**Kick-off: round service and guide robot**

We are a start-up that sells visitor guiding to museums, clinics and office buildings. We need a round, cylindrical robot on wheels that leads people indoors and carries equipment. The first robots must be with users in a few months, and we expect to alter them after the first visits. We plan 10 a year. It is a premium product: reliability comes before cost, but money spent on looks alone is wasted.

What it must do:
- Pass doorways 900 mm clear, and stand no higher than 1,100 mm.
- Weigh no more than 150 kg with batteries, for lifts and van ramps.
- Carry 30 kg on top. Customers' equipment bolts down with M6 screws on a 50 mm grid.
- Travel at 1 m/s, and move off in any direction without turning first.
- Run on level, hard floors with joints and steps of up to 5 mm. Drinks will be spilt on it.
- Work 3 hours at an average of 250 W. It runs on 24 V and charges overnight from our 24 V, 10 A chargers, also when switched off.
- Let one person change the batteries, lifting no more than 15 kg at a time.

Safety:
- Stop within 1.5 m from full speed.
- Stop before it touches a standing adult, a small child or somebody lying on the floor. Glass doors must be noticed too.
- Stop at once if it is touched after all, or if a bystander wants it stopped.
- It will be assessed to ISO 13482.

We have a general workshop with printers, welding, machine tools and sheet metal equipment. Our suppliers cast, mould, forge, extrude, thermoform, cut gears and coat, and they sell the usual drive and control components.

Please come back with a layout, the sizes that settle it, and a frank list of what falls short.

**Design reasoning**

**What the brief means in numbers**

I allow 50 mm each side in a 900 mm doorway, so the robot may be 800 mm across its bumpers. The working mass is 120 kg. My sum of the groups comes to 135 kg, so I size drives and bearings for 135 + 30 = 165 kg, or 165 × 9.81 / 4 = 405 N a wheel. With a grip of 0.8, a wheel can see 324 N sideways at the floor.

**1. Moving off in any direction**

- Two driven wheels with castors cannot go sideways. Wheels with rollers can, but they meet a 5 mm step with small rollers.
- I choose four wheels, each steered and driven. Three would need no springs, but the edge over which the robot tips would lie 120 mm from the middle instead of 170 mm, less the wheels' trail in both cases.
- The steering axes stand 240 mm from the middle. Each 180 mm wheel trails its axis by 24.7 mm, so steering alone already pushes the body sideways, at 6.2 rad/s × 0.0247 m = 0.15 m/s, while the wheels come round.
- A turning wheel sweeps 115 mm round its axis, which leaves 13 mm to the skirt. The wheels can hardly go further out in this body, as the bumpers' nuts stand inside the skirt.

**2. Driving a wheel that turns endlessly**

- A motor at the wheel would need a cable through the steering joint, and so an end stop or slip rings. I stand the wheel motor on the steering axis instead. A shaft inside the hollow spindle, a spur pair and a bevel pair take the drive to the axle.
- The ratio is 10 × 40/32 × 32/16 = 25. At 3,000 rpm the wheel turns 720 degrees a second: 12.57 × 0.09 = 1.13 m/s.
- Speeding up at 0.8 m/s² takes 132 N, and rolling about 32 N. That is 41 N or 3.7 N·m a wheel, against 9 N·m rated.
- Dragging a standing wheel round takes 324 × 0.0247 = 8 N·m. The 100 W steering motor, through 21 × 48/20 = 50.4, gives 8 N·m rated and 15 peak.
- The spindle runs in two 7008 angular contact bearings 28 mm apart. The side force acts 244 mm below them: 79 N·m about their middle, or 324 × 258 / 28 = 3.0 kN on the lower one, before the belt's pull.

**3. Keeping four wheels on the floor**

- Each module slides on three hardened 16 mm rods under three springs, 42 N/mm in all, with a damper. It moves 10 mm up and 5 mm down.
- A 5 mm step under one wheel changes each spring load by 42 × 5/4 = 53 N. Each wheel of the empty robot carries 120 × 9.81 / 4 = 294 N, so none lifts.
- The ball bushes sit 90 mm apart. At 324 N the worst one takes 108 × 352/90 = 423 N, against 774 N rated; the wheel's trail adds some 40 N.

**4. One deck that carries everything**

- A base plate under the wheels' drives would be cut to a cross by the steering circles. I put a 10 mm 6061 deck above the wheels. The modules and battery tray hang from it, and the motor drives stand on it and use it to spread heat.
- Four lengths of 30 mm profile carry a 6 mm upper deck. Above that, four steel ribs carry a 6 mm lid with nine M6 holes at 50 mm. Flush set screws in soft sealant plug the holes that are not in use, as open ones would let drink drip onto the upper scanner.

**5. Batteries between the wheels**

- The gap between neighbouring wheel sweeps is 110 mm. Two large 40 Ah blocks do not pass it; four 12 V, 22 Ah blocks, 76 mm wide, do.
- They hold 4 × 12 × 22 = 1,056 Wh against 750 Wh needed. They are sealed lead-acid: heavy, but the 26 kg sits low.
- Two stand in side bays. The other two share a drawer that comes out at the rear, while the switchgear in front stays wired.

**6. Seeing people, and touching them gently**

- One laser scanner looks out through a slit about 710 mm up. It would miss somebody on the floor, so a second one looks out 71 mm up, between two wheels at the front left (left and right are as seen when facing the robot).
- Ultrasonic rangers, 24 all round, notice glass. Sixteen infrared rangers help close by.
- Eight ribbon switches on sprung strips stop the robot on contact. A red button on the lid stands 985 mm high. As payload can cover it, there is one more on each side of the cone, about 870 mm high, wired in series with it. A two-channel safety controller cuts the torque, sets the brakes and opens two contactors.

**7. Making ten a year**

- Moulded shells would cost tools and months, and freeze the shape. Skirt and sensor band are 2 mm 5052 panels, laser cut and rolled, four to a ring.
- Shoulder and cone are spun over simple formers.
- Ranger racks, aerial parts, ducts and the seats of the cone's red buttons are printed in PA12, where shapes are awkward and loads small.
- The modules' plates and housings are cut, turned or milled from 6061. Spindle, axle and shafts are 42CrMo4; the spur gears are hobbed in 16MnCr5, hardened and ground.
- The polyurethane tyre is cast onto its hub.
- Tray, doors and ribs are laser-cut steel.
- Motors, bevel gears, bearings, belts, scanners, switchgear and batteries are bought.

**8. Cables and spills**

- Power stays under the deck and comes up through a bushed hole beside each pair of drives. Signals climb to the cone through one duct at the rear.
- That duct ends 15 mm above the cone's foot, so a spill runs off outside it.

**Order of assembly**

1. Build each wheel carrier, then its housing, plates and motors.
2. Hang contactors, converters and the four modules under the deck.
3. Add the isolator's bracket and the welded, coated tray.
4. Add drives, computer, sensor boards and racks.
5. Lower the finished top onto the deck and bolt its posts from below.
6. Fit the switchgear, then the side batteries and the drawer.
7. Screw on the band panels, and the skirt panels last.

For service, a skirt panel comes off with ten screws and its two bumper plugs.

**Check against the brief**

| Target | Verdict |
|---|---|
| 900 mm doorway | Met: 800 mm over the bumpers |
| Height 1,100 mm | Met: 985 mm |
| 150 kg | 120 to 135 kg on estimate, without the scanners, ribbons, flaps and feet to be added; to be weighed with them |
| 30 kg on top, M6 grid | Grid met; load to be tested |
| 1 m/s | Met ahead: 1.13 m/s |
| Any direction | Missed in part: full speed only from straight ahead to 70° left, 0.1 m/s elsewhere, and never into the rear 108° that the upper scanner's back wall hides; there it turns first. Low scanners, which see legs too, must also fill the other three gaps between the wheels, and come off with the battery doors |
| 5 mm steps | All wheels stay loaded; climbing missed at 0.1 m/s, else to be tested: a sharp step asks 405 × 29.6 / 85 = 141 N for one laden wheel, and at 0.1 m/s the push is limited to 130 N; once scanners and ribbons leave no gaps, it must rise above 2 × 141 + 32 = 314 N, for two wheels at once and the rolling |
| Spills | Missed at the band's upper edge, else to be tested; nine plugs, 6 mm long, fill the nine M6 holes through the 6 mm lid, and screws that take their place need the same sealant; the band stands outside the shoulder's rim, so their joint opens upward, over the rangers, and must be sealed too |
| 3 h at 250 W | 1,056 Wh against 750; to be tested, as lead-acid gives less at this rate |
| Overnight charge, also switched off | Met: 44 Ah at 10 A, on a feed ahead of the isolator |
| 15 kg lift | Met: the drawer weighs about 13.5 kg |
| Stop in 1.5 m | 1.13² / 1.6 = 0.8 m, about 1.1 m with reaction; to be tested |
| Stop before contact | To be tested ahead, above all with glass, which only the rangers notice, and they report to the computer and not to the safety controller; missed elsewhere for a person lying down, who would be touched at 0.1 m/s. The added scanners must end that, and safety-rated ultrasonic sensors must watch for glass; both need a larger safety controller, as this one has inputs for only two scanners |
| Stop when touched | Missed in part: the ribbons leave about 15° bare at each skirt seam and 5° at each panel's middle, and nothing feels a touch on the band, the cone or somebody's toes; from full speed the brakes need 1.13² / 3.4 = 0.38 m. Ribbons must also cross the seams and the panels' middles, and ring band and cone, switching flaps, clear of steps and of the low scanners' view, must keep toes from the wheels, and the scanners must slow it for people beside its path |
| Stop by a bystander | Met: payload can cover the red button on the lid, but the two on the cone's sides stand 246 - 144 = 102 mm outside the lid's edge, and below it |
| ISO 13482 | To be assessed |
| First units in months, 10 a year | No long-lead production tools; delivery to be confirmed, not costed |

Weak spots:
- A push of about 120 × 9.81 × 0.145 / 0.936 = 180 N at the lid can tip the empty robot. Moving the wheels out by 50 mm would use up the whole doorway. Instead, fixed feet under the battery tray, just off the floor and behind the low scanners, must catch it; their reach and clearance have to be worked out.
- In an emergency stop the brakes give 278 / 165 = 1.7 m/s² laden and 278 / 120 = 2.3 m/s² empty. I estimate that the laden robot's trailing wheels just unload; both cases are to be tested, and the feet must hold it in both.
- Changing all the batteries means taking off three skirt panels.

The model below does not yet have the further scanners, glass sensors, ribbons and flaps, the larger safety controller, the feet, the seal at the band's upper edge or the slowing for people beside the path. I will not release it before all of them are in and tested. Besides the feet, these have to be worked out: mounts for the scanners and glass sensors; a place for the controller, as the devices fill 177 of their rail's 190 mm; the run of the ribbons and flaps; and how far the scanners may look beside the path, when a doorway leaves 50 mm each side.

design.py (build123d, millimetres) builds the pieces and their assembly, and ends with product, the parts list, where each made piece names the folder of its shop programs. Its other words: bodies: what moves as one, the first standing still; joins: how the copies of a body hold; joints: a tree, each at 0 in the pose drawn; stops: copies that meet at the end of a range; couples: gears, screws, belts and cables; rolls: how it runs on the floor; springs: their two ends; cables: drawn only; order: each copy with the way it comes from, and how far; show: about six seconds of the product at work; along: threaded on before the wire is fixed; carries: the load of its use; yearly: how many are made in a year; spec: the ratings, loads, sizes and flows of such a product; drives: what moves each axis; tools: tool points with their payload; tolerances: datums, sizes and fits that matter, by piece. Part 1 of 6:

FILE: design.py
"""Round service and guide robot on four steered and driven wheels."""

import functools
import math

from build123d import *

# Bearings are degrees from the front (-y), positive to the right. Outer pieces are built with +x pointing outward.

# ---- Body
BODY_R = 370
SKIN = 2
INNER_R = BODY_R - SKIN
QUARTERS = (0, 90, 180, 270)
BASE_TURN = 7.5  # bearing of the first wheel and of the skirt seam in front of it
BAND_TURN = -15  # bearing of the first band seam
LEAD_IN = 0.5  # chamfer at seats and shaft ends
EDGE_BREAK, OPEN_RIM = 0.3, 40  # sheets too large to tumble are brushed before coating: the outline, and openings with a longer rim than this
CLEAR = {3: 3.4, 4: 4.5, 5: 5.5, 6: 6.6, 8: 9}  # ISO 273 clearance holes
PANEL_HOLE = 5  # for the M4 screws of a rolled panel: takes up the scatter of rolling
SINK = 2.24  # ISO 10642 head, in screw diameters
PITCH = {3: 0.5, 4: 0.7, 5: 0.8, 6: 1, 8: 1.25, 10: 1.5}  # ISO 261 coarse threads
CLINCH = {3: (4.2, 6.3, 1.5), 4: (5.4, 7.9, 2), 6: (8.75, 11, 4)}  # self-clinching nuts: hole, body, its height
PILOT = {2.9: 2.3, 3.9: 3.1}  # for thread-forming screws in nylon
CABLE_BUSHES = {32: (2.5, 2, 0.4), 12: (1, 1.2, 0.4)}  # snap bushes, by hole: wall, flange, barb
LEAD = 5  # a bumper's lead, and the other cables of 4 x 0.25 mm2
GROMMET = (LEAD, 11, 1.5)  # for a bumper's lead: bore, flange and its thickness

# ---- Skirt and bumpers
SKIRT_LOW, SKIRT_TOP, SKIRT_SEAM = 80, 405, 10
BLOCK_ANGLES = (15, 45, 75)  # pairs of screws along the top of each panel
FOOT_ANGLES, FOOT_SCREW_Z = (32, 58), 121
PAIR = 25  # between the two screws of a pair
MARK_ANGLE, MARK_W, MARK_H = 8.5, 17, 15  # notch that shows the deck's edge
PORT_ANGLE, PORT_Z, PORT_D = 29.5, 325, 100
WELL_WALL, WELL_FLANGE, WELL_GAP = 2, 8, 1  # tube from the port to the switch bracket
BUMPER_ANGLES, BUMPER_SPAN = (24, 64), 41
BUMPER_TOP, BUMPER_LOW = 357, 96
BOW_T, BOW_H, BOW_RISE, BOW_BEND_R = 0.8, 30, 22, 4  # BOW_H is measured upright
BOW_BREAK = 0.25  # the strip's edges are brushed before coating
EAR_L, EAR_D = 9, 14
RIBBON_W, RIBBON_T, RIBBON_SHARE = 21, 7, 0.955
PAD_H, PAD_SHARES = 26, ((0.12, 0.3), (0.35, 0.88))  # two lengths of foam, as shares of the bow's length from the top
LEAD_HOLE, LEAD_ANGLE, LEAD_Z = 8, 1.5, 348  # the ribbon's lead enters beside the upper ear, and gets its M8 plug afterwards
STAY_LOW, STAY_T, STAY_W, STAY_IN = 160, 10, 15, 15  # stiffens a panel's free corners, above the wheel's sweep

# ---- Sensor band
BAND_LOW, BAND_TOP, BAND_SEAM = 423, 650, 4
SONAR_Z, SONAR_HOLE, SONAR_EYES, SONAR_COUNT = 481, 21, 27, 24
IR_Z, IR_WINDOW, IR_COUNT = 521, (38, 19), 16
SONAR_ANGLES = [(k + 0.5) * 360 / SONAR_COUNT for k in range(SONAR_COUNT // 4)]
IR_ANGLES = [15 + k * 360 / IR_COUNT for k in range(IR_COUNT // 4)]
SCALLOP_W, SCALLOP_H = 26, 7
SEAM_SCREW_Z, SEAM_SCREW_IN = 642, 11
SIDE_PAIR_ANGLE, SIDE_PAIR_Z = 31.5, 456  # one more pair of screws, low on the right rear panel

# ---- Shoulder, cone and what they carry
SHOULDER_R, SHOULDER_TOP, SPIN_BEND = 318, 686, 4
RISER_AT, FAN_OFF = (0, 130), 62  # cables climb to the cone here, and the fan hangs so far to their left
VENT_HOLE, VENT_R, VENT_COUNT = 24, 26.5, 6  # over the fan
STACK_R, STACK_WALL, STACK_TOP, STACK_FOOT, STACK_BOSS = (39, 20), 2, 750, (5, 3), (9, 15)  # inner radii round the vent and the cables
CONE_LOW, CONE_TOP, CONE_R, CONE_TOP_R, CONE_HOLE = 735, 930, 280, 141, 250
CONE_LEAN = math.degrees(math.atan2(CONE_R - CONE_TOP_R, CONE_TOP - CONE_LOW))
LID_R, LID_T = 144, 6
PAYLOAD_PITCH = 50  # grid of M6 holes
STOP_BEARING, STOP_R = 19, 104
BUTTON_HOLE, BUTTON_NOTCH = 22.3, (3.2, 24.1)  # IEC 60947-5-1 panel hole; its notch's width, and the size over hole and notch
STOP_HEAD, STOP_RISE, STOP_COLLAR_H, STOP_TRAVEL = 30, 49, 23, 4
SIDE_STOP, STOP_SEAT = (100, 130), (36, 1.5, 2)  # the cone's two stop buttons: bearing, and place up the slope; their seats: diameter, thickness outside and inside
AERIAL_BEARING = 67
AERIAL_L, AERIAL_W, AERIAL_T, AERIAL_WALL, AERIAL_LIFT = 212, 65, 26, 2.5, 17
AERIAL_STARTS = (-18, 24)  # up the slope from the cone's foot: left, right
AERIAL_SCREWS = (50, 165)  # along the cover
CLASP_L, CLASP_W, CLASP_BAR = 76, 74, 10
CLASP_RIVETS, AERIAL_DIMPLES, AERIAL_DOT = (48, 60), (110, 160), 5  # along the cover: on the cheeks, and in its face
AERIAL_RIM, AERIAL_SUNK = 7, 0.6  # the face is sunk inside a rim, above and below the clasp's bar
CRADLE_W, CRADLE_SPAN, CRADLE_WALL, AERIAL_CABLE_AT, AERIAL_HOLE = 62, (2, 197), 3, 100, 12
CONSOLE_T, CONSOLE_W, CONSOLE_SPAN, CONSOLE_ARCH = 3, (280, 90), (-95, 200), -53  # widths at the foot and the head; ends and arch along the slope
CONSOLE_SCREWS, CONSOLE_BUTTONS = (30, 170), (55, -20)
PUSH_HOLE, KEY_NOTCH = 16.2, (3.2, 18)  # IEC 60947-5-1 panel hole, with a notch for the key switch
RIB_BEARINGS = (50, 130, 230, 310)
RIB_T, RIB_FLANGE, RIB_FOOT, RIB_HEAD, RIB_WAIST = 3, 28, (145, 240), (76, 120), 116
RIB_FOOT_SCREWS, RIB_HEAD_SCREWS, RIB_SCREW_OFF = (160, 225), (87, 109), 18
SCANNER_SIZE, SCANNER_HOOD, SCANNER_LOW, SCANNER_SCREWS = (180, 150, 90), (128, 104, 85), 695, (130, 40)
SCANNER_WINDOW, SCANNER_SET_BACK = (114, 35), 10  # the window's upper diameter and height; the housing's middle behind the mirror
SCANNER_TOP = SCANNER_LOW + SCANNER_HOOD[2] + SCANNER_SIZE[2]

# ---- Frame
DECK_R, DECK_LOW, DECK_T = 366, 392, 10
DECK_TOP = DECK_LOW + DECK_T
UPPER_R, UPPER_LOW, UPPER_T = 362, 633, 6
UPPER_TOP = UPPER_LOW + UPPER_T
BLOCK_W, BLOCK_DEEP, BLOCK_H, BLOCK_SCREW_DOWN, BLOCK_BOLT_R = 40, 24, 22, 13, 353
BLOCK_BOLT_HOLE, BLOCK_PIN_Y, BLOCK_PIN_IN, BLOCK_PIN_HOLE = 6.4, 14, 6, 3.1  # a spring pin clocks each block
BLOCK_SPRING_PIN = (3, 10, 0.6, 0.6, 0.36)  # ISO 8752: diameter, length, wall, taper, slot
FOOT_H = 40
POST_R, POST_W, POST_SLOT, POST_CORE = 300, 30, (8, 16, 2.2, 8), 6.8  # slot: mouth, width, lip, depth
STANDOFF_L = SHOULDER_TOP - SKIN - UPPER_TOP
UPPER_WINDOW, UPPER_HOLE = (172, 338, 28, 20), 140  # inner and outer radius, half angle, corner
CABLE_HOLE, CABLE_HOLE_R = 32, 100  # one in each lane

# ---- Battery tray. A lane is the gap between two wheels; its x points outward.
TRAY_LOW, FLOOR_T, WALL_T = 88, 2, 1.5
TRAY_TOP = TRAY_LOW + FLOOR_T
TRAY_R, TRAY_ARM, TRAY_CUT_R = 364, 17, 125  # rim, half angle of each arm, room round each steering axis
BAY_HALF, BAY_BACK, BAY_FRONT = 40, 88, 270
WALL_FLANGE, WALL_CORNER, WALL_SCREWS, WALL_SCREW_Y = 28, 18, (108, 250), 57
WALL_LIP, FLOOR_WINDOW, FLOOR_WINDOW_X = (14, 30, 30), (90, 52), 145  # the lip leads the drawer in: length, angle, height
WALL_SLOT, WALL_SLOT_AT = (50, 16), (245, 128)
WALL_WINDOWS = [(152, 170, 90, 110), (178, 326, 130, 76)]  # x, z, length, height
WALL_TABS, WALL_TAB, TAB_PLAY = (125, 175), 20, 0.5  # they set the walls in the floor for welding
DOOR_LOW, DOOR_TOP = 96, 269
DOOR_SCREW_Z, DOOR_STEP, DOOR_TONGUE = (142, 261), 132, 52  # key and door pass the foot blocks
BATTERY = (181, 76, 167)
DRAWER_W, DRAWER_H, DRAWER_T, DRAWER_NOSE, DRAWER_PLAY = 79, 12, 2, 200, 0.5  # carries the front and the rear battery
DRAWER_TOE, DRAWER_GRIP, DRAWER_GRIP_X = 7, (56, 26), 240  # the toes reach under the rear door
BAY_STOP, KEEPER = (6.4, 10, 13), (6.4, 18, 1.6)  # sleeve behind each side battery and the drawer; washer over the drawer's nose
BAY_PAD, BAY_PAD_AT = (160, 20), (175, 238)  # foam on each wall, which centres the battery
TERMINAL_X, TERMINAL_Y, TERMINAL_H, TERMINAL_THREAD = 253, 26, 8, (5, 12)  # just behind the door
STRING_FUSE, FUSE_HOLE = 20, 8.5  # a cube on the terminal
FUSE_BUSH = (5.3, 8, 18, 16, 4)  # insulates the bolt from the fuse and its lug: bore, neck and its length, flange and its thickness
STRAP_X, STRAP_W, STRAP_T, STRAP_SLOT = 222, 25, 1.5, (26, 4, 10)  # slot: length, width in the floor and in a wall
PANEL_HALF, RAIL_Z, RAIL_L, RAIL_SCREW_Y = 96, 210, 190, 80
RAIL = (35, 27, 7.5, 1)  # EN 60715 top-hat rail: width, crown, height, thickness
MODULAR = (85, 44, 45, 62)  # DIN 43880 case: height and depth of the body, then of its nose
POLE = 17.5
ROW = {"Main fuse": 27, "Breaker row": 87.5, "Battery guard": POLE, "Safety relay": 45}
SHELF_LOW, SHELF_END, SHELF_RELIEF = 137, 356, 3  # folded out of the switchgear panel, for the low scanner
LOW_SCANNER_X, LOW_SCANNER_SIZE, LOW_SCANNER_SCREWS = 320, (80, 80, 46), 56
LOW_HOOD, HOOD_NOTCH = (62, 50, 40), 68  # the scan plane lies in the hood's middle, 71 above the floor; its notch in the tray
BRACKET_R, BRACKET_W, BRACKET_T, BRACKET_LOW, BRACKET_FLANGE = 318, 110, 3, 271, 28  # behind the port
ISOLATOR_Y, CHARGE_Y, CHARGE_HOLE, BRACKET_SCREWS = -17, 28, 19.2, (335, 38)

# ---- Electronics on the deck
DRIVE_SIZE, DRIVE_X, DRIVE_Y, DRIVE_EAR = (100, 64, 30), 183, 40, 9
DRIVE_SOCKETS = {"supply": (-38, 0), "motor": (-14, 0), "switch": (4, 0), "encoder": (20, 0), "bus in": (38, -14), "bus out": (38, 14)}
COMPUTER_SIZE, COMPUTER_SCREWS, BUFFER = (100, 150, 55), (126, 120), 15
EAR_T = 3  # mounting flange of the bought boxes
BUS_SIZE, BUS_SCREW = (70, 70, 32), 27  # power distribution block
BRAKE_BOX, BRAKE_BOX_R = (36, 130, 20), 105  # feeds the eight brakes, under the upper deck
SOUNDER_SIZE, SOUNDER_R, UNIT_EAR = (50, 54, 25), 105, 10  # under the upper deck
UNITS = {  # under the deck, over the batteries: lane, distance from the body's axis, size
    "Logic converter": (0, 165, (70, 54, 25)), "Sensor converter": (0, 232, (45, 54, 20)), "Drawer socket": (1, 194, (48, 37, 16)),
    "Precharge unit": (2, 137, (30, 54, 20)), "Second contactor": (2, 180, (44, 54, 56)), "First contactor": (2, 230, (44, 54, 56))}
DRAWER_PLUG = (36, 35, 14)  # what stands out of its socket
JUNCTION_ANGLE, JUNCTION_R, JUNCTION_SIZE, JUNCTION_PITCH = 25, 325, (24, 92, 16), 18  # each skirt panel's leads plug in here
FAN_W, FAN_T, FAN_SCREWS = 80, 25, 71.5
LAMP_SIZE, LAMP_R, LAMP_LEAD = (12, 70, 14), 358, (25, 410)  # on the deck's rim, in the gap under the band; its lead's y and z
AERIAL_PATCH, CONTACTS_AT, STANDOFF_THREAD = (45, 90, 8), 16, 2.2
SWITCH_CAP = (21, 6, 36, 3)  # seats on its nut and seals the back of a console switch: diameter, from and to behind the panel, end wall
STOP_CONTACTS, ISOLATOR_CONTACTS, CONTACTS_RING = (30, 36, 30), (40, 44, 30), (22, 28, 4.5)
PUSH_BUTTON, KEY_SWITCH, CHARGE_SOCKET = (16, 22, 19, 6), (16, 28, 22, 9), (19, 25, 24, 9)  # neck, length behind the panel, head, its height
BOARD_SIZE, BOARD_R, BOARD_SCREWS, BOARD_LIFT = (110, 60, 1.6), 284, (101, 51), 10
BOARD_PLUG_PITCH, BOARD_PLUG_ROWS, BOARD_BUS_X = 14.5, (23.5, 14), 46
RACK_SPAN, RACK_R, RACK_WALL, RACK_TOP, RACK_SEAT = 45, 343, 3, 536, 353
RACK_FOOT, RACK_SCREWS, RACK_SCREW_R, RACK_WINDOW = (325, 4), (-15, 15), 332, (16, 10)
RACK_PEGS, RACK_PEG_Z = (-19, 0, 19), 428
SONAR_BOARD, SONAR_CAN, SONAR_SCREWS = (57, 22, 1.6), (16, 12), 50
IR_BODY, IR_SCREWS = (29.5, 13, 13.5), 37
RANGER_PLUG = (11, 6, 14)
CLIP_R, CABLE_CLIP = 341, (LEAD, 1.2, 10, 10.5, 15.5)  # P-clip: cable, band's thickness and width, screw and end from the cable
TIE, TIE_HEAD = (LEAD, 1, 2.5), (5, 3.6, 4.7)  # cable tie: cable, strap's thickness and width

# ---- Wheel module. Heights are above the floor; the steering axis is the module's Z.
MODULE_R = 240
WHEEL_R, TYRE_W, TYRE_T, TYRE_CROWN, TYRE_EDGE = 90, 44, 15, 2, 6
HUB_CONE, HUB_BOSS, HUB_DISH = (38, 42), (27, 48), (68, 20)  # radius and distance from the wheel's middle
CAP_D, CAP_T = 36, 5
GEAR_M, SPUR_TEETH, BEVEL_TEETH, BACKLASH = 1.5, (32, 40), (16, 32), 0.08
SPUR_CENTRES = GEAR_M * sum(SPUR_TEETH) / 2
LEG_OFFSET = 48  # from the wheel's middle to the upright shaft
TRAIL = math.sqrt(SPUR_CENTRES**2 - LEG_OFFSET**2)
SHAFT_ANGLE = math.degrees(math.atan2(-LEG_OFFSET, -TRAIL))
BEARINGS = {"6901": (12, 24, 6, 15.8), "6001": (12, 28, 8, 17.1), "6002": (15, 32, 9, 20.4), "7008": (40, 68, 15, 51)}  # bore, outside, width, over the inner ring
SLIP = 0.03  # comes off a shaft under a keyed hub
# Of each bearing only the ring that the load runs round is pressed: the steering bearings' outer ring, and the inner ring (on k6) of all others, whose seats are H7.
PRESS, SLIDE = 0.02, 0.01  # come off the steering bearings' N7 seats and off their g6 spindle
GRIP = 0.01  # goes onto the k6 journals; the bevel wheel's H7 bore and its shims are drawn as they sit on theirs
JOURNAL_FIT, SEAT_FIT = (0, 0.012), (-0.039, -0.009)  # ISO 286: k6 on 12 and 15, opened down to the nominal size for turning, and N7 on 68
KEYS = {4: (2.5, 1.8, 4), 5: (3, 2.3, 5), 10: (3.7, 3.3, 6)}  # DIN 6885 by width: depth in the shaft and in the hub, height; the low form for the hollow spindle
CLIP_T, CLIP_GROOVE, ROD_GROOVE = 1, (11.5, 1.1), 15.2  # DIN 471, 12 x 1 and 16 x 1
LEG_R, LEG_FACES, LEG_TOP, CHAMBER_D, CHAMBER_FLOOR = 38, (26, 72), 184, 54, 44  # faces: from the wheel's middle
LEG_BOSS, WHEEL_BEARING_Z = (50, 15), 24  # the boss reaches into the hub's dish, so that this bearing's seat lies clear of the pinion's bore
SEAL, SEAL_SEAT, SEAL_NOSE = (20, 35, 7), 7.3, (17.7, 3)  # DIN 3760 lip seal, its seat's depth and the shaft's lead-in
WEB_D, END_FLOAT = 28, 0.2  # bore that stops a 6002; room over the upright shaft's upper ring
BEVEL_FACE, PINION_SIZES, CROWN_SIZES = 8, (10, 20, 17.5, 25, 36), (15 + GRIP, 30, 10, 16, 26)  # bore, hub; front, shoulder and back from the apex
PIN_Z, COLLAR_D = 121, 20
SHIM_T = 1  # before and behind the bevel wheel: the front shim is chosen from 0.6 to 1.4 for 0.1 to 0.2 of backlash, and the rear one makes the pair up to 2
AXLE_SHIM, AXLE_FLOAT = (22, 32, 0.5), 0.1  # DIN 988, chosen from 0.1 to 1 thick so that the axle has 0.05 to 0.15 of end float
COVER_T, COVER_PILOT, COVER_BOSS, COVER_SCREW_R = 6, 4, 42, 32.5
LEG_SCREWS, LEG_DOWEL = (46, 22), 28.5
HEAD_R, HEAD_FLOOR, HEAD_TOP, HEAD_LID_T, HEAD_SCREW_R, HEAD_PILOT = 47, 190, 206, 8, 39.5, 3
GEAR_LOW, GEAR_W, GEAR_ROOM, SHAFT_D, SHAFT_END = 191, 12, 2, 12, 2.5
LID_TOP = HEAD_TOP + HEAD_LID_T
CASE_COUNTERBORE = (9, 5)  # for the screws that close the gear case from below
SPINDLE_FLANGE, SPINDLE_SCREW_R, SPINDLE_PILOT, SPINDLE_SHOULDER = (66, 7), 27, 4, 48
SPINDLE_BORE, SPINDLE_SEAT, SPINDLE_TOP, SPINDLE_RELIEF = 24, 38, 309, (37.6, 2.5)
HOUSING_D, HOUSING_LOW = 110, 216
HOUSING_PILOT, HOUSING_LAND, HOUSING_SCREW_R, STEER_BEARING_Z = 80, 61, 47.5, (223, 251)
HOUSING_TOP = STEER_BEARING_Z[1] + BEARINGS["7008"][2]
SPACER_PLAY, SPACER_COLLAR = 0.1, (60, 3)  # between the steering bearings' inner rings; the collar centres it in the housing
CENTRE_RELIEF = 28.3  # the upper centre bearing drops through this to its seat
CENTRE_BEARING_Z, GEAR_SPACER_D, CENTRE_TOP = (LID_TOP - SPINDLE_PILOT, 264), 16, 292
COUPLING, COUPLING_LOW = (25, 34), 278
PLATE_LOW, PLATE_T, PLATE_R, SPACER_D, SPACER_L = 258, 10, 78, 14, 46
TONGUE_X, TONGUE_R, TONGUE_HOLE, LOBE_R = -78, 46, 50, 24
MOTOR_PLATE_LOW = PLATE_LOW + PLATE_T + SPACER_L
MOTOR_SEAT = MOTOR_PLATE_LOW + PLATE_T
SPACERS = [(34, 59), (34, -59), (-84, 38), (-84, -38)]
BELT_PITCH, BELT_W, BELT_TEETH, PULLEY_TEETH, PULLEY_LOW = 5, 15, 70, (20, 48), 281  # HTD 5M
BELT_BACK, BELT_LAND, BELT_TOOTH = 1.2, 0.57, [(1.6, 0), (1.3, 1), (0.9, 1.6), (0.5, 1.9)]  # half a tooth: along, deep
PULLEY_W, PULLEY_GROOVE, PULLEY_FLANGE = 20, (3.3, 2.2), (2.5, 1.5)
MOTOR_HUB, SPINDLE_HUB, PULLEY_SPACER = (27, 6, 4), (54, 8, 5), (SHAFT_D, 16, 2)  # hubs: diameter, length, set screw
YOKE_SIZE, YOKE_WINDOW, YOKE_BOSS, YOKE_HOLE = (48, 59, 44), (53, 27.5, 7.5), 34, 21  # window: width, height, corner
YOKE_PLAY = 0.5  # under its bearing, over the pulley and under the gearhead's flange
MOTOR_FLANGE, MOTOR_SCREWS, MOTOR_PILOT, TENSION = (50, 8), 39, (28, 3), 1.5
CAM_R, CAM_THROW, CAM_T, CAM_TAIL = 12, 2, 4, (18, 8)  # pushes the steering motor along its slots
GEARHEAD, MOTOR_D, DRIVE_MOTOR_L, STEER_MOTOR_L, BRAKE_L, ENCODER = (42, 55), 45, 85, 65, 28, (40, 18)
DRIVE_SHAFT_L, STEER_SHAFT_L, MOTOR_HOLE = 26, 52, 70  # a motor's flange passes the deck
HOME_R, FLAG_R, HOME_GAP, HOME_L, HOME_PIN = 33, 31, 0.8, 40, (6, 16)
BUMP, DROOP = 10, 5  # travel up and down to the rubber stops
ROD_R, ROD_D, ROD_COLLAR, ROD_FILLET, ROD_TOP = 74, 16, (34, 6), 3, 417
ROD_NECK, ROD_FLOAT = (14, 11), 0.4  # diameter and across flats; play in the deck, by which the rods find their bushes before the nuts are tightened
ROD_RELIEF, ROD_WASHER = (7.7, 3.15), (10.5, 20, 2)
BUSH, BUSH_GROOVES, BUSH_SUNK = (28, 37), (26.5, 1.6, 27), 1  # linear ball bush: outside and length; span, width and root of its grooves
GUIDE_D, GUIDE_WAIST, GUIDE_BORE, GUIDE_LOW = 34, 38, 25, 243
RUBBER_STOP, STOP_WASHER = (22, 34, 4), (17, 34, 3)
SHAFT_NUT = (56, 50, 12)  # GUK M40 x 1.5: outside, over the locking ring, height
SPRING_WIRE, SPRING_OD, SPRING_COILS, SPRING_FREE = 4.5, 45, 4.5, 74  # 14 N/mm
DAMPER_AT, DAMPER_HOLE, DAMPER_THREAD = (0, 64), 18, (5, 8, 12)  # thread: size, the body's stud, depth in the rod's head
DAMPER_BODY, DAMPER_ROD, DAMPER_HEAD = (16, 80, 14), (6, 80), (10, 16)  # diameter, length, across flats; diameter, length; across flats, length
STEER_BRAKE_L, BRAKE_LEVER = 25, (4, 10, 50)  # lever: thickness, width, length
COUPLING_SCREW, PLUG_H, SOCKET_DOWN = 27, 8, 8


# ---- Helpers

UP = (Align.CENTER, Align.CENTER, Align.MIN)
DOWN = (Align.CENTER, Align.CENTER, Align.MAX)
FLIP = Rot(180, 0, 0)


def sin(angle):
    return math.sin(math.radians(angle))


def cos(angle):
    return math.cos(math.radians(angle))


def polar(r, angle):
    return r * cos(angle), r * sin(angle)


def arc_angle(length, r=BODY_R):
    return math.degrees(length / r)


def facing(bearing):
    """Turns +x to that bearing."""
    return Rot(0, 0, bearing - 90)


def radial(angle, z, r=BODY_R):
    """On a cylinder about Z: z points outward, x along the rim, y up."""
    return Plane((*polar(r, angle), z), x_dir=(*polar(1, angle + 90), 0), z_dir=(*polar(1, angle), 0)).location


def on_cone(along, out=0):
    """On the cone's +x side, measured up the slope from its foot: z points outward, x along the rim, y up the slope."""
    foot = Plane((CONE_R, 0, CONE_LOW), x_dir=(0, 1, 0), z_dir=(cos(CONE_LEAN), 0, sin(CONE_LEAN)))
    return foot.location * Pos(0, along, out)


def pair_angles(angles):
    return [a + side * arc_angle(PAIR / 2) for a in angles for side in (-1, 1)]


def half_section(points):
    """A sketch of (radius, z) points, to revolve about Z."""
    with BuildSketch(Plane.XZ) as section:
        Polygon(*points, align=None)
    return section.sketch


def rolled_panel(low, top, seam):
    """A quarter of the body's wall, less the seam."""
    with BuildPart() as panel:
        with BuildSketch(Plane.XZ.rotated((0, 0, arc_angle(seam / 2)))):
            Polygon((INNER_R, low), (BODY_R, low), (BODY_R, top), (INNER_R, top), align=None)
        revolve(axis=Axis.Z, revolution_arc=90 - arc_angle(seam))
    return panel.part


def open_edges(sheet):
    """The cut edges that a hand meets, on both faces of a sheet."""
    return [edge for face in sheet.faces().sort_by(SortBy.AREA)[-2:] for rim in face.wires() if rim.length > OPEN_RIM for edge in rim.edges()]


def wall_section(plane, points, thickness, bend):
    """The section of a bent or spun wall: its line runs through the points, and the metal lies to the right of it."""
    line = [Vector(p) for p in points]
    rights = [(b - a).normalized().cross(Vector(0, 0, 1)) for a, b in zip(line, line[1:])]
    mitres = [rights[0], *((a + b) / (1 + a.dot(b)) for a, b in zip(rights, rights[1:])), rights[-1]]
    other = [p + m * thickness for p, m in zip(line, mitres)]
    turns_right = [a.cross(b).Z < 0 for a, b in zip(rights, rights[1:])]
    with BuildSketch(plane) as section:
        Polygon(*line, *other[::-1], align=None)
        for outer, inner, right in zip(line[1:], other[1:], turns_right):
            for corner, radius in ((outer, bend + thickness * right), (inner, bend + thickness * (not right))):
                fillet(section.vertices().sort_by_distance(corner)[0], radius)
    return section.sketch


def countersink(d):
    """The room of an ISO 10642 screw whose head ends at z = 0, to cut away."""
    head, hole = SINK * d / 2, CLEAR[d] / 2
    with BuildPart() as room:
        revolve(half_section([(0, 0), (head, 0), (hole, hole - head), (hole, -2 * d), (0, -2 * d)]), Axis.Z)
    return room.part


def chamfered(points):
    """An outline whose corners (radius, z, chamfer) are cut off."""
    outline = []
    for before, (r, z, *cut), after in zip([points[-1], *points], points, [*points[1:], points[0]]):
        corner = Vector(r, z)
        ends = [corner + (Vector(p[:2]) - corner).normalized() * cut[0] for p in (before, after)] if cut else [corner]
        outline += [(end.X, end.Y) for end in ends]
    return outline


def turned(points):
    with BuildPart() as part:
        revolve(half_section(chamfered(points)), Axis.Z)
    return part.part


def ring(bore, outside, low, top, edge=0):
    """The outline of a plain ring, for turned()."""
    corners = [(bore / 2, low), (outside / 2, low), (outside / 2, top), (bore / 2, top)]
    return [(r, z, edge) if edge and r else (r, z) for r, z in corners]


def seat(d, deep):
    """The room of a bored seat below z = 0, with its lead-in, to cut away."""
    return turned([(0, 0), (d / 2 + LEAD_IN, 0), (d / 2, -LEAD_IN), (d / 2, -deep), (0, -deep)])


def through_seat(d, deep):
    """The same for a bore that has a lead-in at both ends."""
    return turned([(0, 0), (d / 2 + LEAD_IN, 0), (d / 2, -LEAD_IN), (d / 2, LEAD_IN - deep), (d / 2 + LEAD_IN, -deep), (0, -deep)])


def tapped(d, deep):
    """The room of a blind thread below z = 0, with the tap drill's further depth, to cut away."""
    core, drilled = (d - PITCH[d]) / 2, deep + 2 * PITCH[d]
    return turned([(0, 0), (d / 2, 0), (d / 2, -deep), (core, -deep), (core, -drilled), (0, -drilled - core / math.tan(math.radians(70)))])


def key_at(shaft, width, z):
    """The floor of a keyway on the +x side of a shaft along Z; x runs along the shaft."""
    return Plane((shaft / 2 - KEYS[width][0], 0, z), x_dir=(0, 0, 1), z_dir=(1, 0, 0)).location


def keyway(width, length):
    with BuildPart() as room:
        with BuildSketch():
            SlotOverall(length, width)
        extrude(amount=KEYS[width][2])
    return room.part


def hub_keyway(bore, width):
    """The room of a broached keyway on the +x side, to cut away."""
    with BuildPart() as room:
        Box(bore / 2 + KEYS[width][1], width, 2 * DECK_LOW, align=(Align.MIN, Align.CENTER, Align.CENTER))
    return room.part


def each(frames, *places):
    """Every place in every frame."""
    return [frame * place for frame in frames for place in places or [Location()]]


def spots(points, z=0):
    return [Pos(x, y, z) for x, y in points]


def circle(r, count, start=0):
    return [polar(r, start + k * 360 / count) for k in range(count)]


def corners(x, y):
    return [(i * x / 2, j * y / 2) for i, j in ((1, 1), (-1, 1), (-1, -1), (1, -1))]


# ---- Skirt and bumpers

SKIRT_SCREWS = [(a, DECK_LOW - BLOCK_SCREW_DOWN) for a in pair_angles(BLOCK_ANGLES)] + [(a, FOOT_SCREW_Z) for a in pair_angles(FOOT_ANGLES)]
BOW_SCREWS = [(a + side * BUMPER_SPAN / 2, z) for a in BUMPER_ANGLES for side, z in ((-1, BUMPER_TOP), (1, BUMPER_LOW))]
LEAD_HOLES = [(a - BUMPER_SPAN / 2 - LEAD_ANGLE, LEAD_Z) for a in BUMPER_ANGLES]
SKIRT_HOLES = [(PANEL_HOLE, SKIRT_SCREWS), (CLEAR[4], BOW_SCREWS), (LEAD_HOLE, LEAD_HOLES)]

# The bow is an arc about its own Z that turns back, round KINK, into an ear at each end.
KINK_R = BOW_BEND_R + BOW_T
KINK = Vector(BODY_R + KINK_R, -EAR_L).rotate(Axis.Z, BUMPER_SPAN / 2) - Vector(BODY_R + BOW_RISE, 0)
BOW_R = (KINK.length**2 - KINK_R**2) / (2 * (KINK_R - KINK.X))
BOW_CENTRE = BODY_R + BOW_RISE - BOW_R
BOW_HALF = math.degrees(math.atan2(KINK.Y, KINK.X + BOW_R))
BOW_SLOPE = math.degrees(math.atan2(BUMPER_TOP - BUMPER_LOW, math.radians(2 * BOW_HALF) * BOW_R))


def make_skirt_panel(port=False):
    with BuildPart() as panel:
        add(rolled_panel(SKIRT_LOW, SKIRT_TOP, SKIRT_SEAM))
        for d, places in SKIRT_HOLES:
            with Locations(*[radial(a, z) for a, z in places]):
                Cylinder(d / 2, 4 * SKIN, mode=Mode.SUBTRACT)
        with Locations(radial(MARK_ANGLE, SKIRT_TOP)):
            Box(MARK_W, 2 * MARK_H, 4 * SKIN, mode=Mode.SUBTRACT)
        if port:
            with Locations(radial(PORT_ANGLE, PORT_Z)):
                Cylinder(PORT_D / 2, 10 * SKIN, mode=Mode.SUBTRACT)
        chamfer(open_edges(panel), EDGE_BREAK)
    return panel.part


def make_port_panel():
    return make_skirt_panel(port=True)


def make_port_well():
    """Bonded behind the port; with the switch bracket it shuts a hand out of the works."""
    with BuildPart() as well:
        with Locations(radial(0, PORT_Z, BRACKET_R + WELL_GAP)):
            Cylinder(PORT_D / 2 + WELL_FLANGE, BODY_R - BRACKET_R, align=UP)
        Cylinder(INNER_R - WELL_WALL, SKIRT_TOP, align=UP, mode=Mode.SUBTRACT)
        with Locations(radial(0, PORT_Z, BRACKET_R + WELL_GAP)):
            Cylinder(PORT_D / 2 + WELL_WALL, BODY_R - BRACKET_R, align=UP)
            Cylinder(PORT_D / 2, BODY_R - BRACKET_R, align=UP, mode=Mode.SUBTRACT)
        Cylinder(INNER_R, SKIRT_TOP, align=UP, mode=Mode.INTERSECT)
    return well.part


def stay_outline():
    with BuildSketch() as outline:
        with BuildLine():
            CenterArc((0, 0), INNER_R - STAY_W / 2, arc_angle(STAY_IN + STAY_W / 2), 90 - arc_angle(2 * STAY_IN + STAY_W))
            offset(amount=STAY_W / 2)
        make_face()
    return outline.sketch


def make_skirt_stay():
    with BuildPart() as stay:
        extrude(stay_outline(), STAY_T, dir=(0, 0, 1))
    return stay.part


def bow_point(share, r=BOW_R):
    """On the bow's middle line, that share of the way down from its top."""
    return Vector(*polar(r, (2 * share - 1) * BOW_HALF), BUMPER_TOP + share * (BUMPER_LOW - BUMPER_TOP))


def bow_path(start, end, r=BOW_R):
    """The helix that climbs from the share end to the share start."""
    drop = BUMPER_TOP - BUMPER_LOW
    helix = Edge.make_helix(drop * 180 / BOW_HALF, drop * (end - start), r, (0, 0, bow_point(end).Z), lefthand=True)
    return helix.rotate(Axis.Z, (2 * end - 1) * BOW_HALF)


def bow_band(start, end, inner, outer, height, edge=0):
    """An upright rectangle swept along the bow, with its edges broken by so much."""
    with BuildPart() as band:
        with BuildSketch(Plane.XZ.rotated((0, 0, (2 * end - 1) * BOW_HALF))) as section:
            with Locations(((inner + outer) / 2, bow_point(end).Z)):
                Rectangle(outer - inner, height)
            if edge:
                for side in section.edges().sort_by(SortBy.LENGTH)[:2]:
                    chamfer(side.vertices(), edge, edge / cos(BOW_SLOPE), reference=side)
        sweep(path=bow_path(start, end), is_frenet=True)
    return band.part


def ear_outline():
    """An ear, with its screw at the origin and the bend toward -x."""
    with BuildSketch() as ear:
        with BuildLine():
            Polyline((0, EAR_D / 2), (-EAR_L / 2, BOW_H / 2), (-EAR_L, BOW_H / 2), (-EAR_L, -BOW_H / 2), (-EAR_L / 2, -BOW_H / 2), (0, -EAR_D / 2))
            ThreePointArc((0, -EAR_D / 2), (EAR_D / 2, 0), (0, EAR_D / 2))
        make_face()
        Circle(CLEAR[4] / 2, mode=Mode.SUBTRACT)
    return ear.sketch


def make_bumper_bow():
    seat = Pos(-BOW_CENTRE, 0, 0) * radial(BUMPER_SPAN / 2, BUMPER_LOW)
    with BuildPart() as ear:
        extrude(seat * ear_outline(), BOW_T, dir=Plane(seat).z_dir)
        root = ear.faces().sort_by(Axis(seat.position, Plane(seat).x_dir))[0]
        chamfer([edge for edge in open_edges(ear) if edge not in root.edges()], BOW_BREAK)
        with BuildSketch(Plane(seat * Pos(-EAR_L, 0, BOW_T / 2) * Rot(0, 90, 0))) as kink:
            Rectangle(BOW_T, BOW_H)
            chamfer(kink.vertices(), BOW_BREAK)
        revolve(axis=Axis((KINK.X + BOW_R, KINK.Y, 0), (0, 0, 1)), revolution_arc=BOW_HALF - BUMPER_SPAN / 2)
    with BuildPart() as bow:
        add(bow_band(0, 1, BOW_R, BOW_R + BOW_T, BOW_H, BOW_BREAK))
        add(ear.part)
        add(ear.part.rotate(Axis((0, 0, (BUMPER_TOP + BUMPER_LOW) / 2), (1, 0, 0)), 180))
    return bow.part


def make_bumper_pad(start, end):
    """A foam strip as it sits behind the spring bow. After the ribbon has closed, both yield 15 mm at the middle, and 3 mm at the ribbon's ends."""
    with BuildPart() as pad:
        add(bow_band(start, end, BOW_R - BOW_RISE - 2, BOW_R, PAD_H))
        with Locations((-BOW_CENTRE, 0, 0)):
            Cylinder(BODY_R, SKIRT_TOP, align=UP, mode=Mode.SUBTRACT)
    return pad.part


def make_ribbon_switch():
    path = bow_path(1 - RIBBON_SHARE, RIBBON_SHARE, BOW_R + BOW_T + RIBBON_T / 2)
    start = path @ 0
    with BuildPart() as ribbon:
        with BuildSketch(Plane(start, x_dir=(start.X, start.Y, 0), z_dir=path % 0)) as section:
            Rectangle(RIBBON_T, RIBBON_W)
            fillet(section.vertices().group_by(Axis.X)[-1], RIBBON_T / 2)
        sweep(path=path, is_frenet=True)
    return ribbon.part


# ---- Sensor band

BAND_SCREWS = [(a, UPPER_LOW - BLOCK_SCREW_DOWN) for a in pair_angles(BLOCK_ANGLES)]
SEAM_SCREWS = [(arc_angle(SEAM_SCREW_IN), SEAM_SCREW_Z), (90 - arc_angle(SEAM_SCREW_IN), SEAM_SCREW_Z)]
SONAR_HOLES = [(a + side * arc_angle(SONAR_EYES / 2), SONAR_Z) for a in SONAR_ANGLES for side in (-1, 1)]
SCALLOP_R = (SCALLOP_W**2 / 4 + SCALLOP_H**2) / (2 * SCALLOP_H)
SCALLOPS = [(a, BAND_LOW + SCALLOP_H - SCALLOP_R) for a in BLOCK_ANGLES]
BAND_HOLES = [(SONAR_HOLE, SONAR_HOLES), (PANEL_HOLE, BAND_SCREWS), (CLEAR[3], SEAM_SCREWS), (2 * SCALLOP_R, SCALLOPS)]
SIDE_SCREWS = [(a, SIDE_PAIR_Z) for a in pair_angles([SIDE_PAIR_ANGLE])]
SIDE_BAND_HOLES = [*BAND_HOLES, (PANEL_HOLE, SIDE_SCREWS)]


def make_band_panel(rounds=BAND_HOLES):
    with BuildPart() as panel:
        add(rolled_panel(BAND_LOW, BAND_TOP, BAND_SEAM))
        for d, places in rounds:
            with Locations(*[radial(a, z) for a, z in places]):
                Cylinder(d / 2, 4 * SKIN, mode=Mode.SUBTRACT)
        with Locations(*[radial(a, IR_Z) for a in IR_ANGLES]):
            Box(*IR_WINDOW, 4 * SKIN, mode=Mode.SUBTRACT)
        chamfer(open_edges(panel), EDGE_BREAK)
    return panel.part


def make_side_band_panel():
    return make_band_panel(SIDE_BAND_HOLES)


# ---- Shoulder and cone

SHOULDER_LINE = [(0, SHOULDER_TOP), (SHOULDER_R, SHOULDER_TOP), (INNER_R, BAND_TOP), (INNER_R, UPPER_LOW)]
CONE_LINE = [(CONE_HOLE / 2, CONE_TOP), (CONE_TOP_R, CONE_TOP), (CONE_R, CONE_LOW)]
RIB_FEET = [facing(b) * Pos(x, RIB_SCREW_OFF, 0) for b in RIB_BEARINGS for x in RIB_FOOT_SCREWS]
RIB_HEADS = [facing(b) * Pos(x, RIB_SCREW_OFF, 0) for b in RIB_BEARINGS for x in RIB_HEAD_SCREWS]
SCANNER_HANGERS = list(GridLocations(*SCANNER_SCREWS, 2, 2))
PAYLOAD_SPOTS = list(GridLocations(PAYLOAD_PITCH, PAYLOAD_PITCH, 3, 3))
SEAM_PLACES = [facing(BAND_TURN + q) * radial(a, z) for q in QUARTERS for a, z in SEAM_SCREWS]
AERIAL_SIDES = list(zip((-AERIAL_BEARING, AERIAL_BEARING), AERIAL_STARTS))
AERIAL_SCREW_PLACES = [facing(b) * on_cone(start + along) for b, start in AERIAL_SIDES for along in AERIAL_SCREWS]
AERIAL_CABLE_PLACES = [facing(b) * on_cone(AERIAL_CABLE_AT) for b, _ in AERIAL_SIDES]
CONSOLE_AT = facing(180) * on_cone(0)
CONSOLE_SCREW_PLACES = [CONSOLE_AT * Pos(0, along, 0) for along in CONSOLE_SCREWS]
SIDE_STOP_PLACES = [facing(way * SIDE_STOP[0]) * on_cone(SIDE_STOP[1]) for way in (-1, 1)]
CONE_HOLES = [(CLEAR[4], AERIAL_SCREW_PLACES), (AERIAL_HOLE, AERIAL_CABLE_PLACES), (CLEAR[5], CONSOLE_SCREW_PLACES), (BUTTON_HOLE, SIDE_STOP_PLACES)]
STOP_AT = facing(STOP_BEARING) * Pos(STOP_R, 0, CONE_TOP + LID_T)
SIDE_STOPS = each(SIDE_STOP_PLACES, Pos(0, 0, STOP_SEAT[1]))
STOPS, STOP_NAMES = [STOP_AT, *SIDE_STOPS], ("stop", "left stop", "right stop")
FAN_AT = Pos(*RISER_AT, SHOULDER_TOP) * Rot(0, 0, 180) * Pos(FAN_OFF, 0, 0)
FAN_CORNERS = corners(FAN_SCREWS, FAN_SCREWS)
SHOULDER_HOLES = [
    (CLEAR[6], each([Pos(0, 0, SHOULDER_TOP)], *RIB_FEET)), (CABLE_HOLE, [Pos(*RISER_AT, SHOULDER_TOP)]),
    (VENT_HOLE, each([FAN_AT], *spots(circle(VENT_R, VENT_COUNT)))), (CLEAR[4], each([FAN_AT], *spots(FAN_CORNERS)))]


def make_shoulder():
    with BuildPart() as shoulder:
        revolve(wall_section(Plane.XZ, SHOULDER_LINE, SKIN, SPIN_BEND), Axis.Z)
        for d, places in SHOULDER_HOLES:
            with Locations(*places):
                Cylinder(d / 2, 4 * SKIN, mode=Mode.SUBTRACT)
        with Locations(*SEAM_PLACES):
            Cylinder(CLINCH[3][0] / 2, 6 * SKIN, mode=Mode.SUBTRACT)
    return shoulder.part


def make_vent_stack():
    """Sealed onto the shoulder round its only openings, in the scanner's blind sector. It ends 15 mm up inside the cone, so that what is spilt runs off outside."""
    (vent, cables), (lip, thick), (boss, high) = STACK_R, STACK_FOOT, STACK_BOSS
    outline = lambda out: two_circles(vent + out, -FAN_OFF, cables + out)
    with BuildPart() as stack:
        with BuildSketch():
            add(outline(STACK_WALL + lip))
            RectangleRounded(FAN_SCREWS + boss + 2, FAN_SCREWS + boss + 2, boss / 2 + 1)
        extrude(amount=thick)
        extrude(outline(STACK_WALL), STACK_TOP - SHOULDER_TOP, dir=(0, 0, 1))
        with Locations(*FAN_CORNERS):
            Cylinder(boss / 2, high, align=UP)
            Cylinder(PILOT[3.9] / 2, high - STACK_WALL, align=UP, mode=Mode.SUBTRACT)
        extrude(outline(0), STACK_TOP - SHOULDER_TOP, dir=(0, 0, 1), mode=Mode.SUBTRACT)
    return stack.part


def make_cone():
    with BuildPart() as cone:
        revolve(wall_section(Plane.XZ, CONE_LINE, SKIN, SPIN_BEND), Axis.Z)
        chamfer(cone.edges().filter_by(GeomType.CIRCLE).sort_by(SortBy.RADIUS)[-2:], EDGE_BREAK)
        for d, places in CONE_HOLES:
            with Locations(*places):
                Cylinder(d / 2, 4 * SKIN, mode=Mode.SUBTRACT)
    return cone.part


def make_lid():
    with BuildPart() as lid:
        Cylinder(LID_R, LID_T, align=DOWN)
        with Locations((STOP_AT.position.X, STOP_AT.position.Y)):
            Hole(BUTTON_HOLE / 2)
        with Locations(*PAYLOAD_SPOTS):
            Hole(6 / 2)  # M6
        with Locations(*RIB_HEADS, *SCANNER_HANGERS):
            add(countersink(6), mode=Mode.SUBTRACT)
    return lid.part


def rib_outline():
    """The web between the two bends, as (radius, z) points."""
    low, top = SHOULDER_TOP + 3 * RIB_T, CONE_TOP - 3 * RIB_T
    return [(RIB_FOOT[1], low), (RIB_HEAD[1], top), (RIB_HEAD[0], top), (RIB_WAIST, SCANNER_TOP), (RIB_WAIST, CONE_LOW), (RIB_FOOT[0], low)]


def make_cone_rib():
    """Stands edge-on to the scanner's mirror and shades 1.3 degrees, which the scanner's fields leave out."""
    channel = [(RIB_FLANGE, SHOULDER_TOP), (0, SHOULDER_TOP), (0, CONE_TOP), (RIB_FLANGE, CONE_TOP)]
    web = rib_outline()
    with BuildPart() as rib:
        extrude(wall_section(Plane.YZ, channel, RIB_T, RIB_T), RIB_FOOT[1], dir=(1, 0, 0))
        with BuildSketch(Plane.XZ):
            Polygon((RIB_FOOT[0], SHOULDER_TOP), (RIB_FOOT[1], SHOULDER_TOP), *web[:2], (RIB_HEAD[1], CONE_TOP), (RIB_HEAD[0], CONE_TOP), *web[2:], align=None)
        extrude(amount=RIB_FLANGE, both=True, mode=Mode.INTERSECT)
        with Locations(*[(x, RIB_SCREW_OFF, SHOULDER_TOP) for x in RIB_FOOT_SCREWS], *[(x, RIB_SCREW_OFF, CONE_TOP) for x in RIB_HEAD_SCREWS]):
            Cylinder(CLINCH[6][0] / 2, 4 * RIB_T, mode=Mode.SUBTRACT)
    return rib.part


def console_outline():
    (foot, head), (low, top) = CONSOLE_W, CONSOLE_SPAN
    with BuildSketch() as outline:
        with BuildLine():
            Polyline((foot / 2, low), (head / 2, top), (-head / 2, top), (-foot / 2, low))
            ThreePointArc((-foot / 2, low), (0, CONSOLE_ARCH), (foot / 2, low))
        make_face()
        fillet(outline.vertices(), 2 * CONSOLE_T)
        with Locations(*[(0, along) for along in CONSOLE_SCREWS]):
            Circle(CLEAR[5] / 2, mode=Mode.SUBTRACT)
        with Locations(*[(side * CONSOLE_BUTTONS[0], CONSOLE_BUTTONS[1]) for side in (-1, 1)]):
            Circle(PUSH_HOLE / 2, mode=Mode.SUBTRACT)
        with Locations(CONSOLE_BUTTONS):
            Rectangle(KEY_NOTCH[0], KEY_NOTCH[1] - PUSH_HOLE / 2, align=(Align.CENTER, Align.MIN), mode=Mode.SUBTRACT)
    return outline.sketch


def make_console():
    with BuildPart() as console:
        extrude(console_outline(), CONSOLE_T, dir=(0, 0, 1))
    return console.part


def make_aerial_cradle():
    """Saddles the cone; its holes take the cover at either height."""
    (low, top), foot = CRADLE_SPAN, on_cone(-2 * AERIAL_LIFT).position
    holes = [(0, start + along, AERIAL_LIFT) for start in AERIAL_STARTS for along in AERIAL_SCREWS]
    with BuildPart() as cradle:
        with Locations((0, (low + top) / 2, AERIAL_LIFT)):
            Box(CRADLE_W, top - low, 2 * AERIAL_LIFT, align=DOWN)
        fillet(cradle.edges().filter_by(Axis.Z), 2 * CRADLE_WALL)
        with Locations((0, (low + top) / 2, AERIAL_LIFT - CRADLE_WALL)):
            Box(CRADLE_W - 2 * CRADLE_WALL, top - low - 4 * CRADLE_WALL, 2 * AERIAL_LIFT, align=DOWN, mode=Mode.SUBTRACT)
        with Locations(*holes):
            Cylinder(CLEAR[4] / 2 + CRADLE_WALL, 2 * AERIAL_LIFT, align=DOWN)
            Hole(CLEAR[4] / 2)
        with Locations((0, AERIAL_CABLE_AT, AERIAL_LIFT)):
            Hole(AERIAL_HOLE / 2)
        add(on_cone(0).inverse() * Rot(0, 0, 180) * turned([(0, foot.Z), (foot.X, foot.Z), (CONE_TOP_R, CONE_TOP), (0, CONE_TOP)]), mode=Mode.SUBTRACT)
    return cradle.part

def make_aerial_cover():
    with BuildPart() as cover:
        with BuildSketch(Plane.YZ):
            with Locations((AERIAL_L / 2, AERIAL_T / 2)):
                SlotOverall(AERIAL_L, AERIAL_T)
        extrude(amount=AERIAL_W / 2, both=True)
        fillet(cover.edges().filter_by(Axis.X, reverse=True), AERIAL_WALL)
        with BuildSketch(Plane.YZ):  # cheeks of the clasp round the lower end
            with Locations((CLASP_L / 2 + CLASP_BAR / 2, AERIAL_T / 2)):
                SlotOverall(CLASP_L - CLASP_BAR, AERIAL_T - 3 * AERIAL_WALL)
        extrude(amount=CLASP_W / 2, both=True)
        with BuildSketch(Plane.XZ.offset(CLASP_BAR - CLASP_L)):  # and its bar
            with Locations((0, AERIAL_T / 2 + AERIAL_WALL)):
                RectangleRounded(CLASP_W + AERIAL_WALL, AERIAL_T - AERIAL_WALL / 2, AERIAL_WALL)
        extrude(amount=-CLASP_BAR)
        with Locations(*[(0, along, AERIAL_T / 2) for along in CLASP_RIVETS]):
            Cylinder(AERIAL_DOT / 2, CLASP_W + AERIAL_WALL, rotation=(0, 90, 0))
        with BuildSketch(Plane.XY.offset(AERIAL_T)):
            for low, top in ((AERIAL_T / 2 + AERIAL_WALL, CLASP_L - CLASP_BAR - AERIAL_WALL), (CLASP_L + AERIAL_WALL, AERIAL_L - AERIAL_T / 2 - AERIAL_WALL)):
                with Locations((0, (low + top) / 2)):
                    RectangleRounded(AERIAL_W - 2 * AERIAL_RIM, top - low, AERIAL_WALL)
        extrude(amount=-AERIAL_SUNK, mode=Mode.SUBTRACT)
        with Locations(*[(0, along, AERIAL_T) for along in AERIAL_DIMPLES]):
            Hole(AERIAL_DOT / 2, 2 * AERIAL_SUNK)
        with Locations((0, AERIAL_L / 2, 0)):
            Box(AERIAL_W - 4 * AERIAL_WALL, AERIAL_L - 2 * AERIAL_T, AERIAL_T - AERIAL_WALL, align=UP, mode=Mode.SUBTRACT)
        with Locations(*[(0, along, 0) for along in AERIAL_SCREWS]):
            Cylinder(2 * AERIAL_WALL, AERIAL_T - AERIAL_WALL, align=UP)
            Cylinder(PILOT[3.9] / 2, AERIAL_T - 4 * AERIAL_WALL, align=UP, mode=Mode.SUBTRACT)
    return cover.part


def make_scanner_housing():
    """Hangs head down; its back wall comes down behind the hood."""
    wide, deep, high = SCANNER_SIZE
    with BuildPart() as housing:
        with BuildSketch(Plane.XY.offset(SCANNER_TOP)):
            with Locations((0, SCANNER_SET_BACK)):
                RectangleRounded(wide, deep, 25)
        extrude(amount=SCANNER_LOW - SCANNER_TOP)
        with Locations((0, -SCANNER_SET_BACK, SCANNER_LOW)):
            Box(2 * wide, deep, SCANNER_HOOD[2], align=UP, mode=Mode.SUBTRACT)
        with Locations(*[Pos(0, 0, SCANNER_TOP) * hanger for hanger in SCANNER_HANGERS]):
            Hole(6 / 2, 12)  # M6
    return housing.part


def make_scanner_hood():
    """On the body's axis. The whole window lies in the slit under the cone, with the scan plane in its middle; the neck above it is opaque."""
    (neck, tip, high), (root, window) = SCANNER_HOOD, SCANNER_WINDOW
    with BuildPart() as hood:
        with Locations((0, 0, SCANNER_LOW)):
            Cone(tip / 2, root / 2, window, align=UP)
        fillet(hood.edges().sort_by(Axis.Z)[0], 4)
        with Locations((0, 0, SCANNER_LOW + window)):
            Cylinder(neck / 2, high - window, align=UP)
    return hood.part


def cone_core(deep=0):
    """All that lies so deep under the cone's face, as seen from a side stop button's place, to cut with."""
    inward = deep / cos(CONE_LEAN)
    core = turned([(0, CONE_LOW), (CONE_R - inward, CONE_LOW), (CONE_TOP_R - inward, CONE_TOP), (0, CONE_TOP)])
    return on_cone(SIDE_STOP[1]).inverse() * Rot(0, 0, 180) * core


def make_stop_saddle():
    """A flat seat on the round cone for a stop button's collar."""
    with BuildPart() as saddle:
        add(turned(ring(BUTTON_HOLE, STOP_SEAT[0], -SKIN, STOP_SEAT[1])))
        add(cone_core(), mode=Mode.SUBTRACT)
    return saddle.part


def make_stop_backing():
    """The same inside, for its nut."""
    with BuildPart() as backing:
        add(turned(ring(BUTTON_HOLE, STOP_SEAT[0], -SKIN - STOP_SEAT[2], 0)))
        add(cone_core(SKIN), mode=Mode.INTERSECT)
    return backing.part


def make_stop_body():
    """Collar and threaded neck; the panel's face is z = 0."""
    with BuildPart() as body:
        revolve(half_section([(0, -16), (11, -16), (11, 0), (17, 0), (17, 5), (14, 8), (14, STOP_COLLAR_H), (8.1, STOP_COLLAR_H), (8.1, 10), (0, 10)]), Axis.Z)
    return body.part


def make_stop_head():
    with BuildPart() as head:
        with Locations((0, 0, STOP_RISE)):
            Cylinder(STOP_HEAD / 2, STOP_RISE - STOP_COLLAR_H - STOP_TRAVEL, align=DOWN)
            fillet(head.edges().sort_by(Axis.Z)[-1], 4)
            Cylinder(8, STOP_RISE - 10 - STOP_TRAVEL, align=DOWN)
    return head.part


# ---- Wheel, axle and bevel case. Along the axle, z runs from the wheel's middle toward the case.

RIM_R = WHEEL_R - TYRE_T
AXLE_D, AXLE_SEAT, AXLE_BEARING_W, _ = BEARINGS["6002"]
AXLE_JOURNAL = AXLE_D + GRIP
BEVEL_SHIM_Z = (LEG_OFFSET + CROWN_SIZES[2] - SHIM_T, LEG_OFFSET + CROWN_SIZES[4])
AXLE_BEARING_Z = (WHEEL_BEARING_Z, BEVEL_SHIM_Z[1] + SHIM_T)
COLLAR_LOW, SEAT_RELIEF = WHEEL_BEARING_Z + AXLE_BEARING_W, AXLE_SEAT + 8
AXLE_TIP, AXLE_END = 2 - HUB_BOSS[1], AXLE_BEARING_Z[1] + AXLE_BEARING_W
AXLE_KEYS = [(5, 20, -(HUB_BOSS[1] + HUB_DISH[1]) / 2 + 1), (5, 12, LEG_OFFSET + (CROWN_SIZES[2] + CROWN_SIZES[4]) / 2)]  # width, length, middle
AXLE_THREAD = (6, 14)
UPRIGHT_BEARING_Z = (WHEEL_R + PINION_SIZES[4], LEG_TOP + HEAD_PILOT - AXLE_BEARING_W)
GEAR_TOP = GEAR_LOW + GEAR_W
GEAR_KEY = (4, 10, GEAR_LOW + GEAR_W / 2)
LEG_FLOOR = WHEEL_R + AXLE_SEAT / 2 - 2  # of the bore that the bevel pinion turns in
LEG_TOP_FACE = Plane((0, LEG_TOP - WHEEL_R, LEG_OFFSET), x_dir=(1, 0, 0), z_dir=(0, 1, 0)).location
COVER_SCREWS = circle(COVER_SCREW_R, 4, 45)
COVER_THREAD, LEG_THREAD, HEAD_THREAD, HOUSING_THREAD = (5, 12), (6, 12), (5, 11), (6, 13)  # diameter and depth
DOWEL_D, DOWEL_L = 4, 12  # ISO 2338
SPRING_PIN = (DOWEL_D, PINION_SIZES[1], 0.8, 0.75, 0.48)  # ISO 8752: diameter, length, wall, taper, slot

HUB_PROFILE = [
    (AXLE_D / 2, -HUB_BOSS[1], LEAD_IN), (HUB_BOSS[0], -HUB_BOSS[1], 1), (HUB_BOSS[0], -HUB_CONE[1]), (HUB_CONE[0], -HUB_CONE[1]),
    (RIM_R - 3, -TYRE_W / 2 - 2), (RIM_R - 3, -TYRE_W / 2), (RIM_R, -TYRE_W / 2), (RIM_R, TYRE_W / 2), (HUB_DISH[0], TYRE_W / 2, 1),
    (HUB_DISH[0], 8 - HUB_DISH[1]), (HUB_CONE[0], -HUB_DISH[1]), (AXLE_D / 2, -HUB_DISH[1], LEAD_IN)]
CAP_PROFILE = [(CLEAR[6] / 2, 0), (CAP_D / 2, 0), (CAP_D / 2, CAP_T, 2), (SINK * 3, CAP_T), (CLEAR[6] / 2, CAP_T - SINK * 3 + CLEAR[6] / 2)]
SLEEVE_PROFILE = [
    (AXLE_D / 2, -HUB_DISH[1], LEAD_IN), (SEAL[0] / 2, -HUB_DISH[1], LEAD_IN), (SEAL[0] / 2, AXLE_BEARING_Z[0] - SEAL_NOSE[1]),
    (SEAL_NOSE[0] / 2, AXLE_BEARING_Z[0]), (AXLE_D / 2, AXLE_BEARING_Z[0], LEAD_IN)]
AXLE_PROFILE = [
    (0, AXLE_TIP), ((AXLE_D - SLIP) / 2, AXLE_TIP, LEAD_IN), ((AXLE_D - SLIP) / 2, AXLE_BEARING_Z[0] - 1), (AXLE_JOURNAL / 2, AXLE_BEARING_Z[0]),
    (AXLE_JOURNAL / 2, COLLAR_LOW), (COLLAR_D / 2, COLLAR_LOW, LEAD_IN), (COLLAR_D / 2, BEVEL_SHIM_Z[0], LEAD_IN),
    (AXLE_JOURNAL / 2, BEVEL_SHIM_Z[0]), (AXLE_JOURNAL / 2, AXLE_END, LEAD_IN), (0, AXLE_END)]
COVER_FLOOR = AXLE_END + AXLE_FLOAT + AXLE_SHIM[2]
COVER_PROFILE = [
    (CROWN_SIZES[1] / 2 + 4, LEG_FACES[1] - COVER_PILOT, LEAD_IN), ((CHAMBER_D - SLIP) / 2, LEG_FACES[1] - COVER_PILOT, LEAD_IN),
    ((CHAMBER_D - SLIP) / 2, LEG_FACES[1]), (LEG_R, LEG_FACES[1]), (LEG_R, LEG_FACES[1] + COVER_T, LEAD_IN), (COVER_BOSS / 2, LEG_FACES[1] + COVER_T),
    (COVER_BOSS / 2, AXLE_END + 5, 2), (0, AXLE_END + 5), (0, AXLE_END + 2), (WEB_D / 2, AXLE_END + 2), (WEB_D / 2, COVER_FLOOR), (AXLE_SEAT / 2, COVER_FLOOR),
    (AXLE_SEAT / 2, AXLE_BEARING_Z[1] - 1, LEAD_IN), (CROWN_SIZES[1] / 2 + 4, AXLE_BEARING_Z[1] - 1)]


def clip_groove(low, shaft=SHAFT_D, root=CLIP_GROOVE[0]):
    """The outline of a circlip's groove, going up."""
    return [(shaft / 2, low), (root / 2, low), (root / 2, low + CLIP_GROOVE[1]), (shaft / 2, low + CLIP_GROOVE[1])]
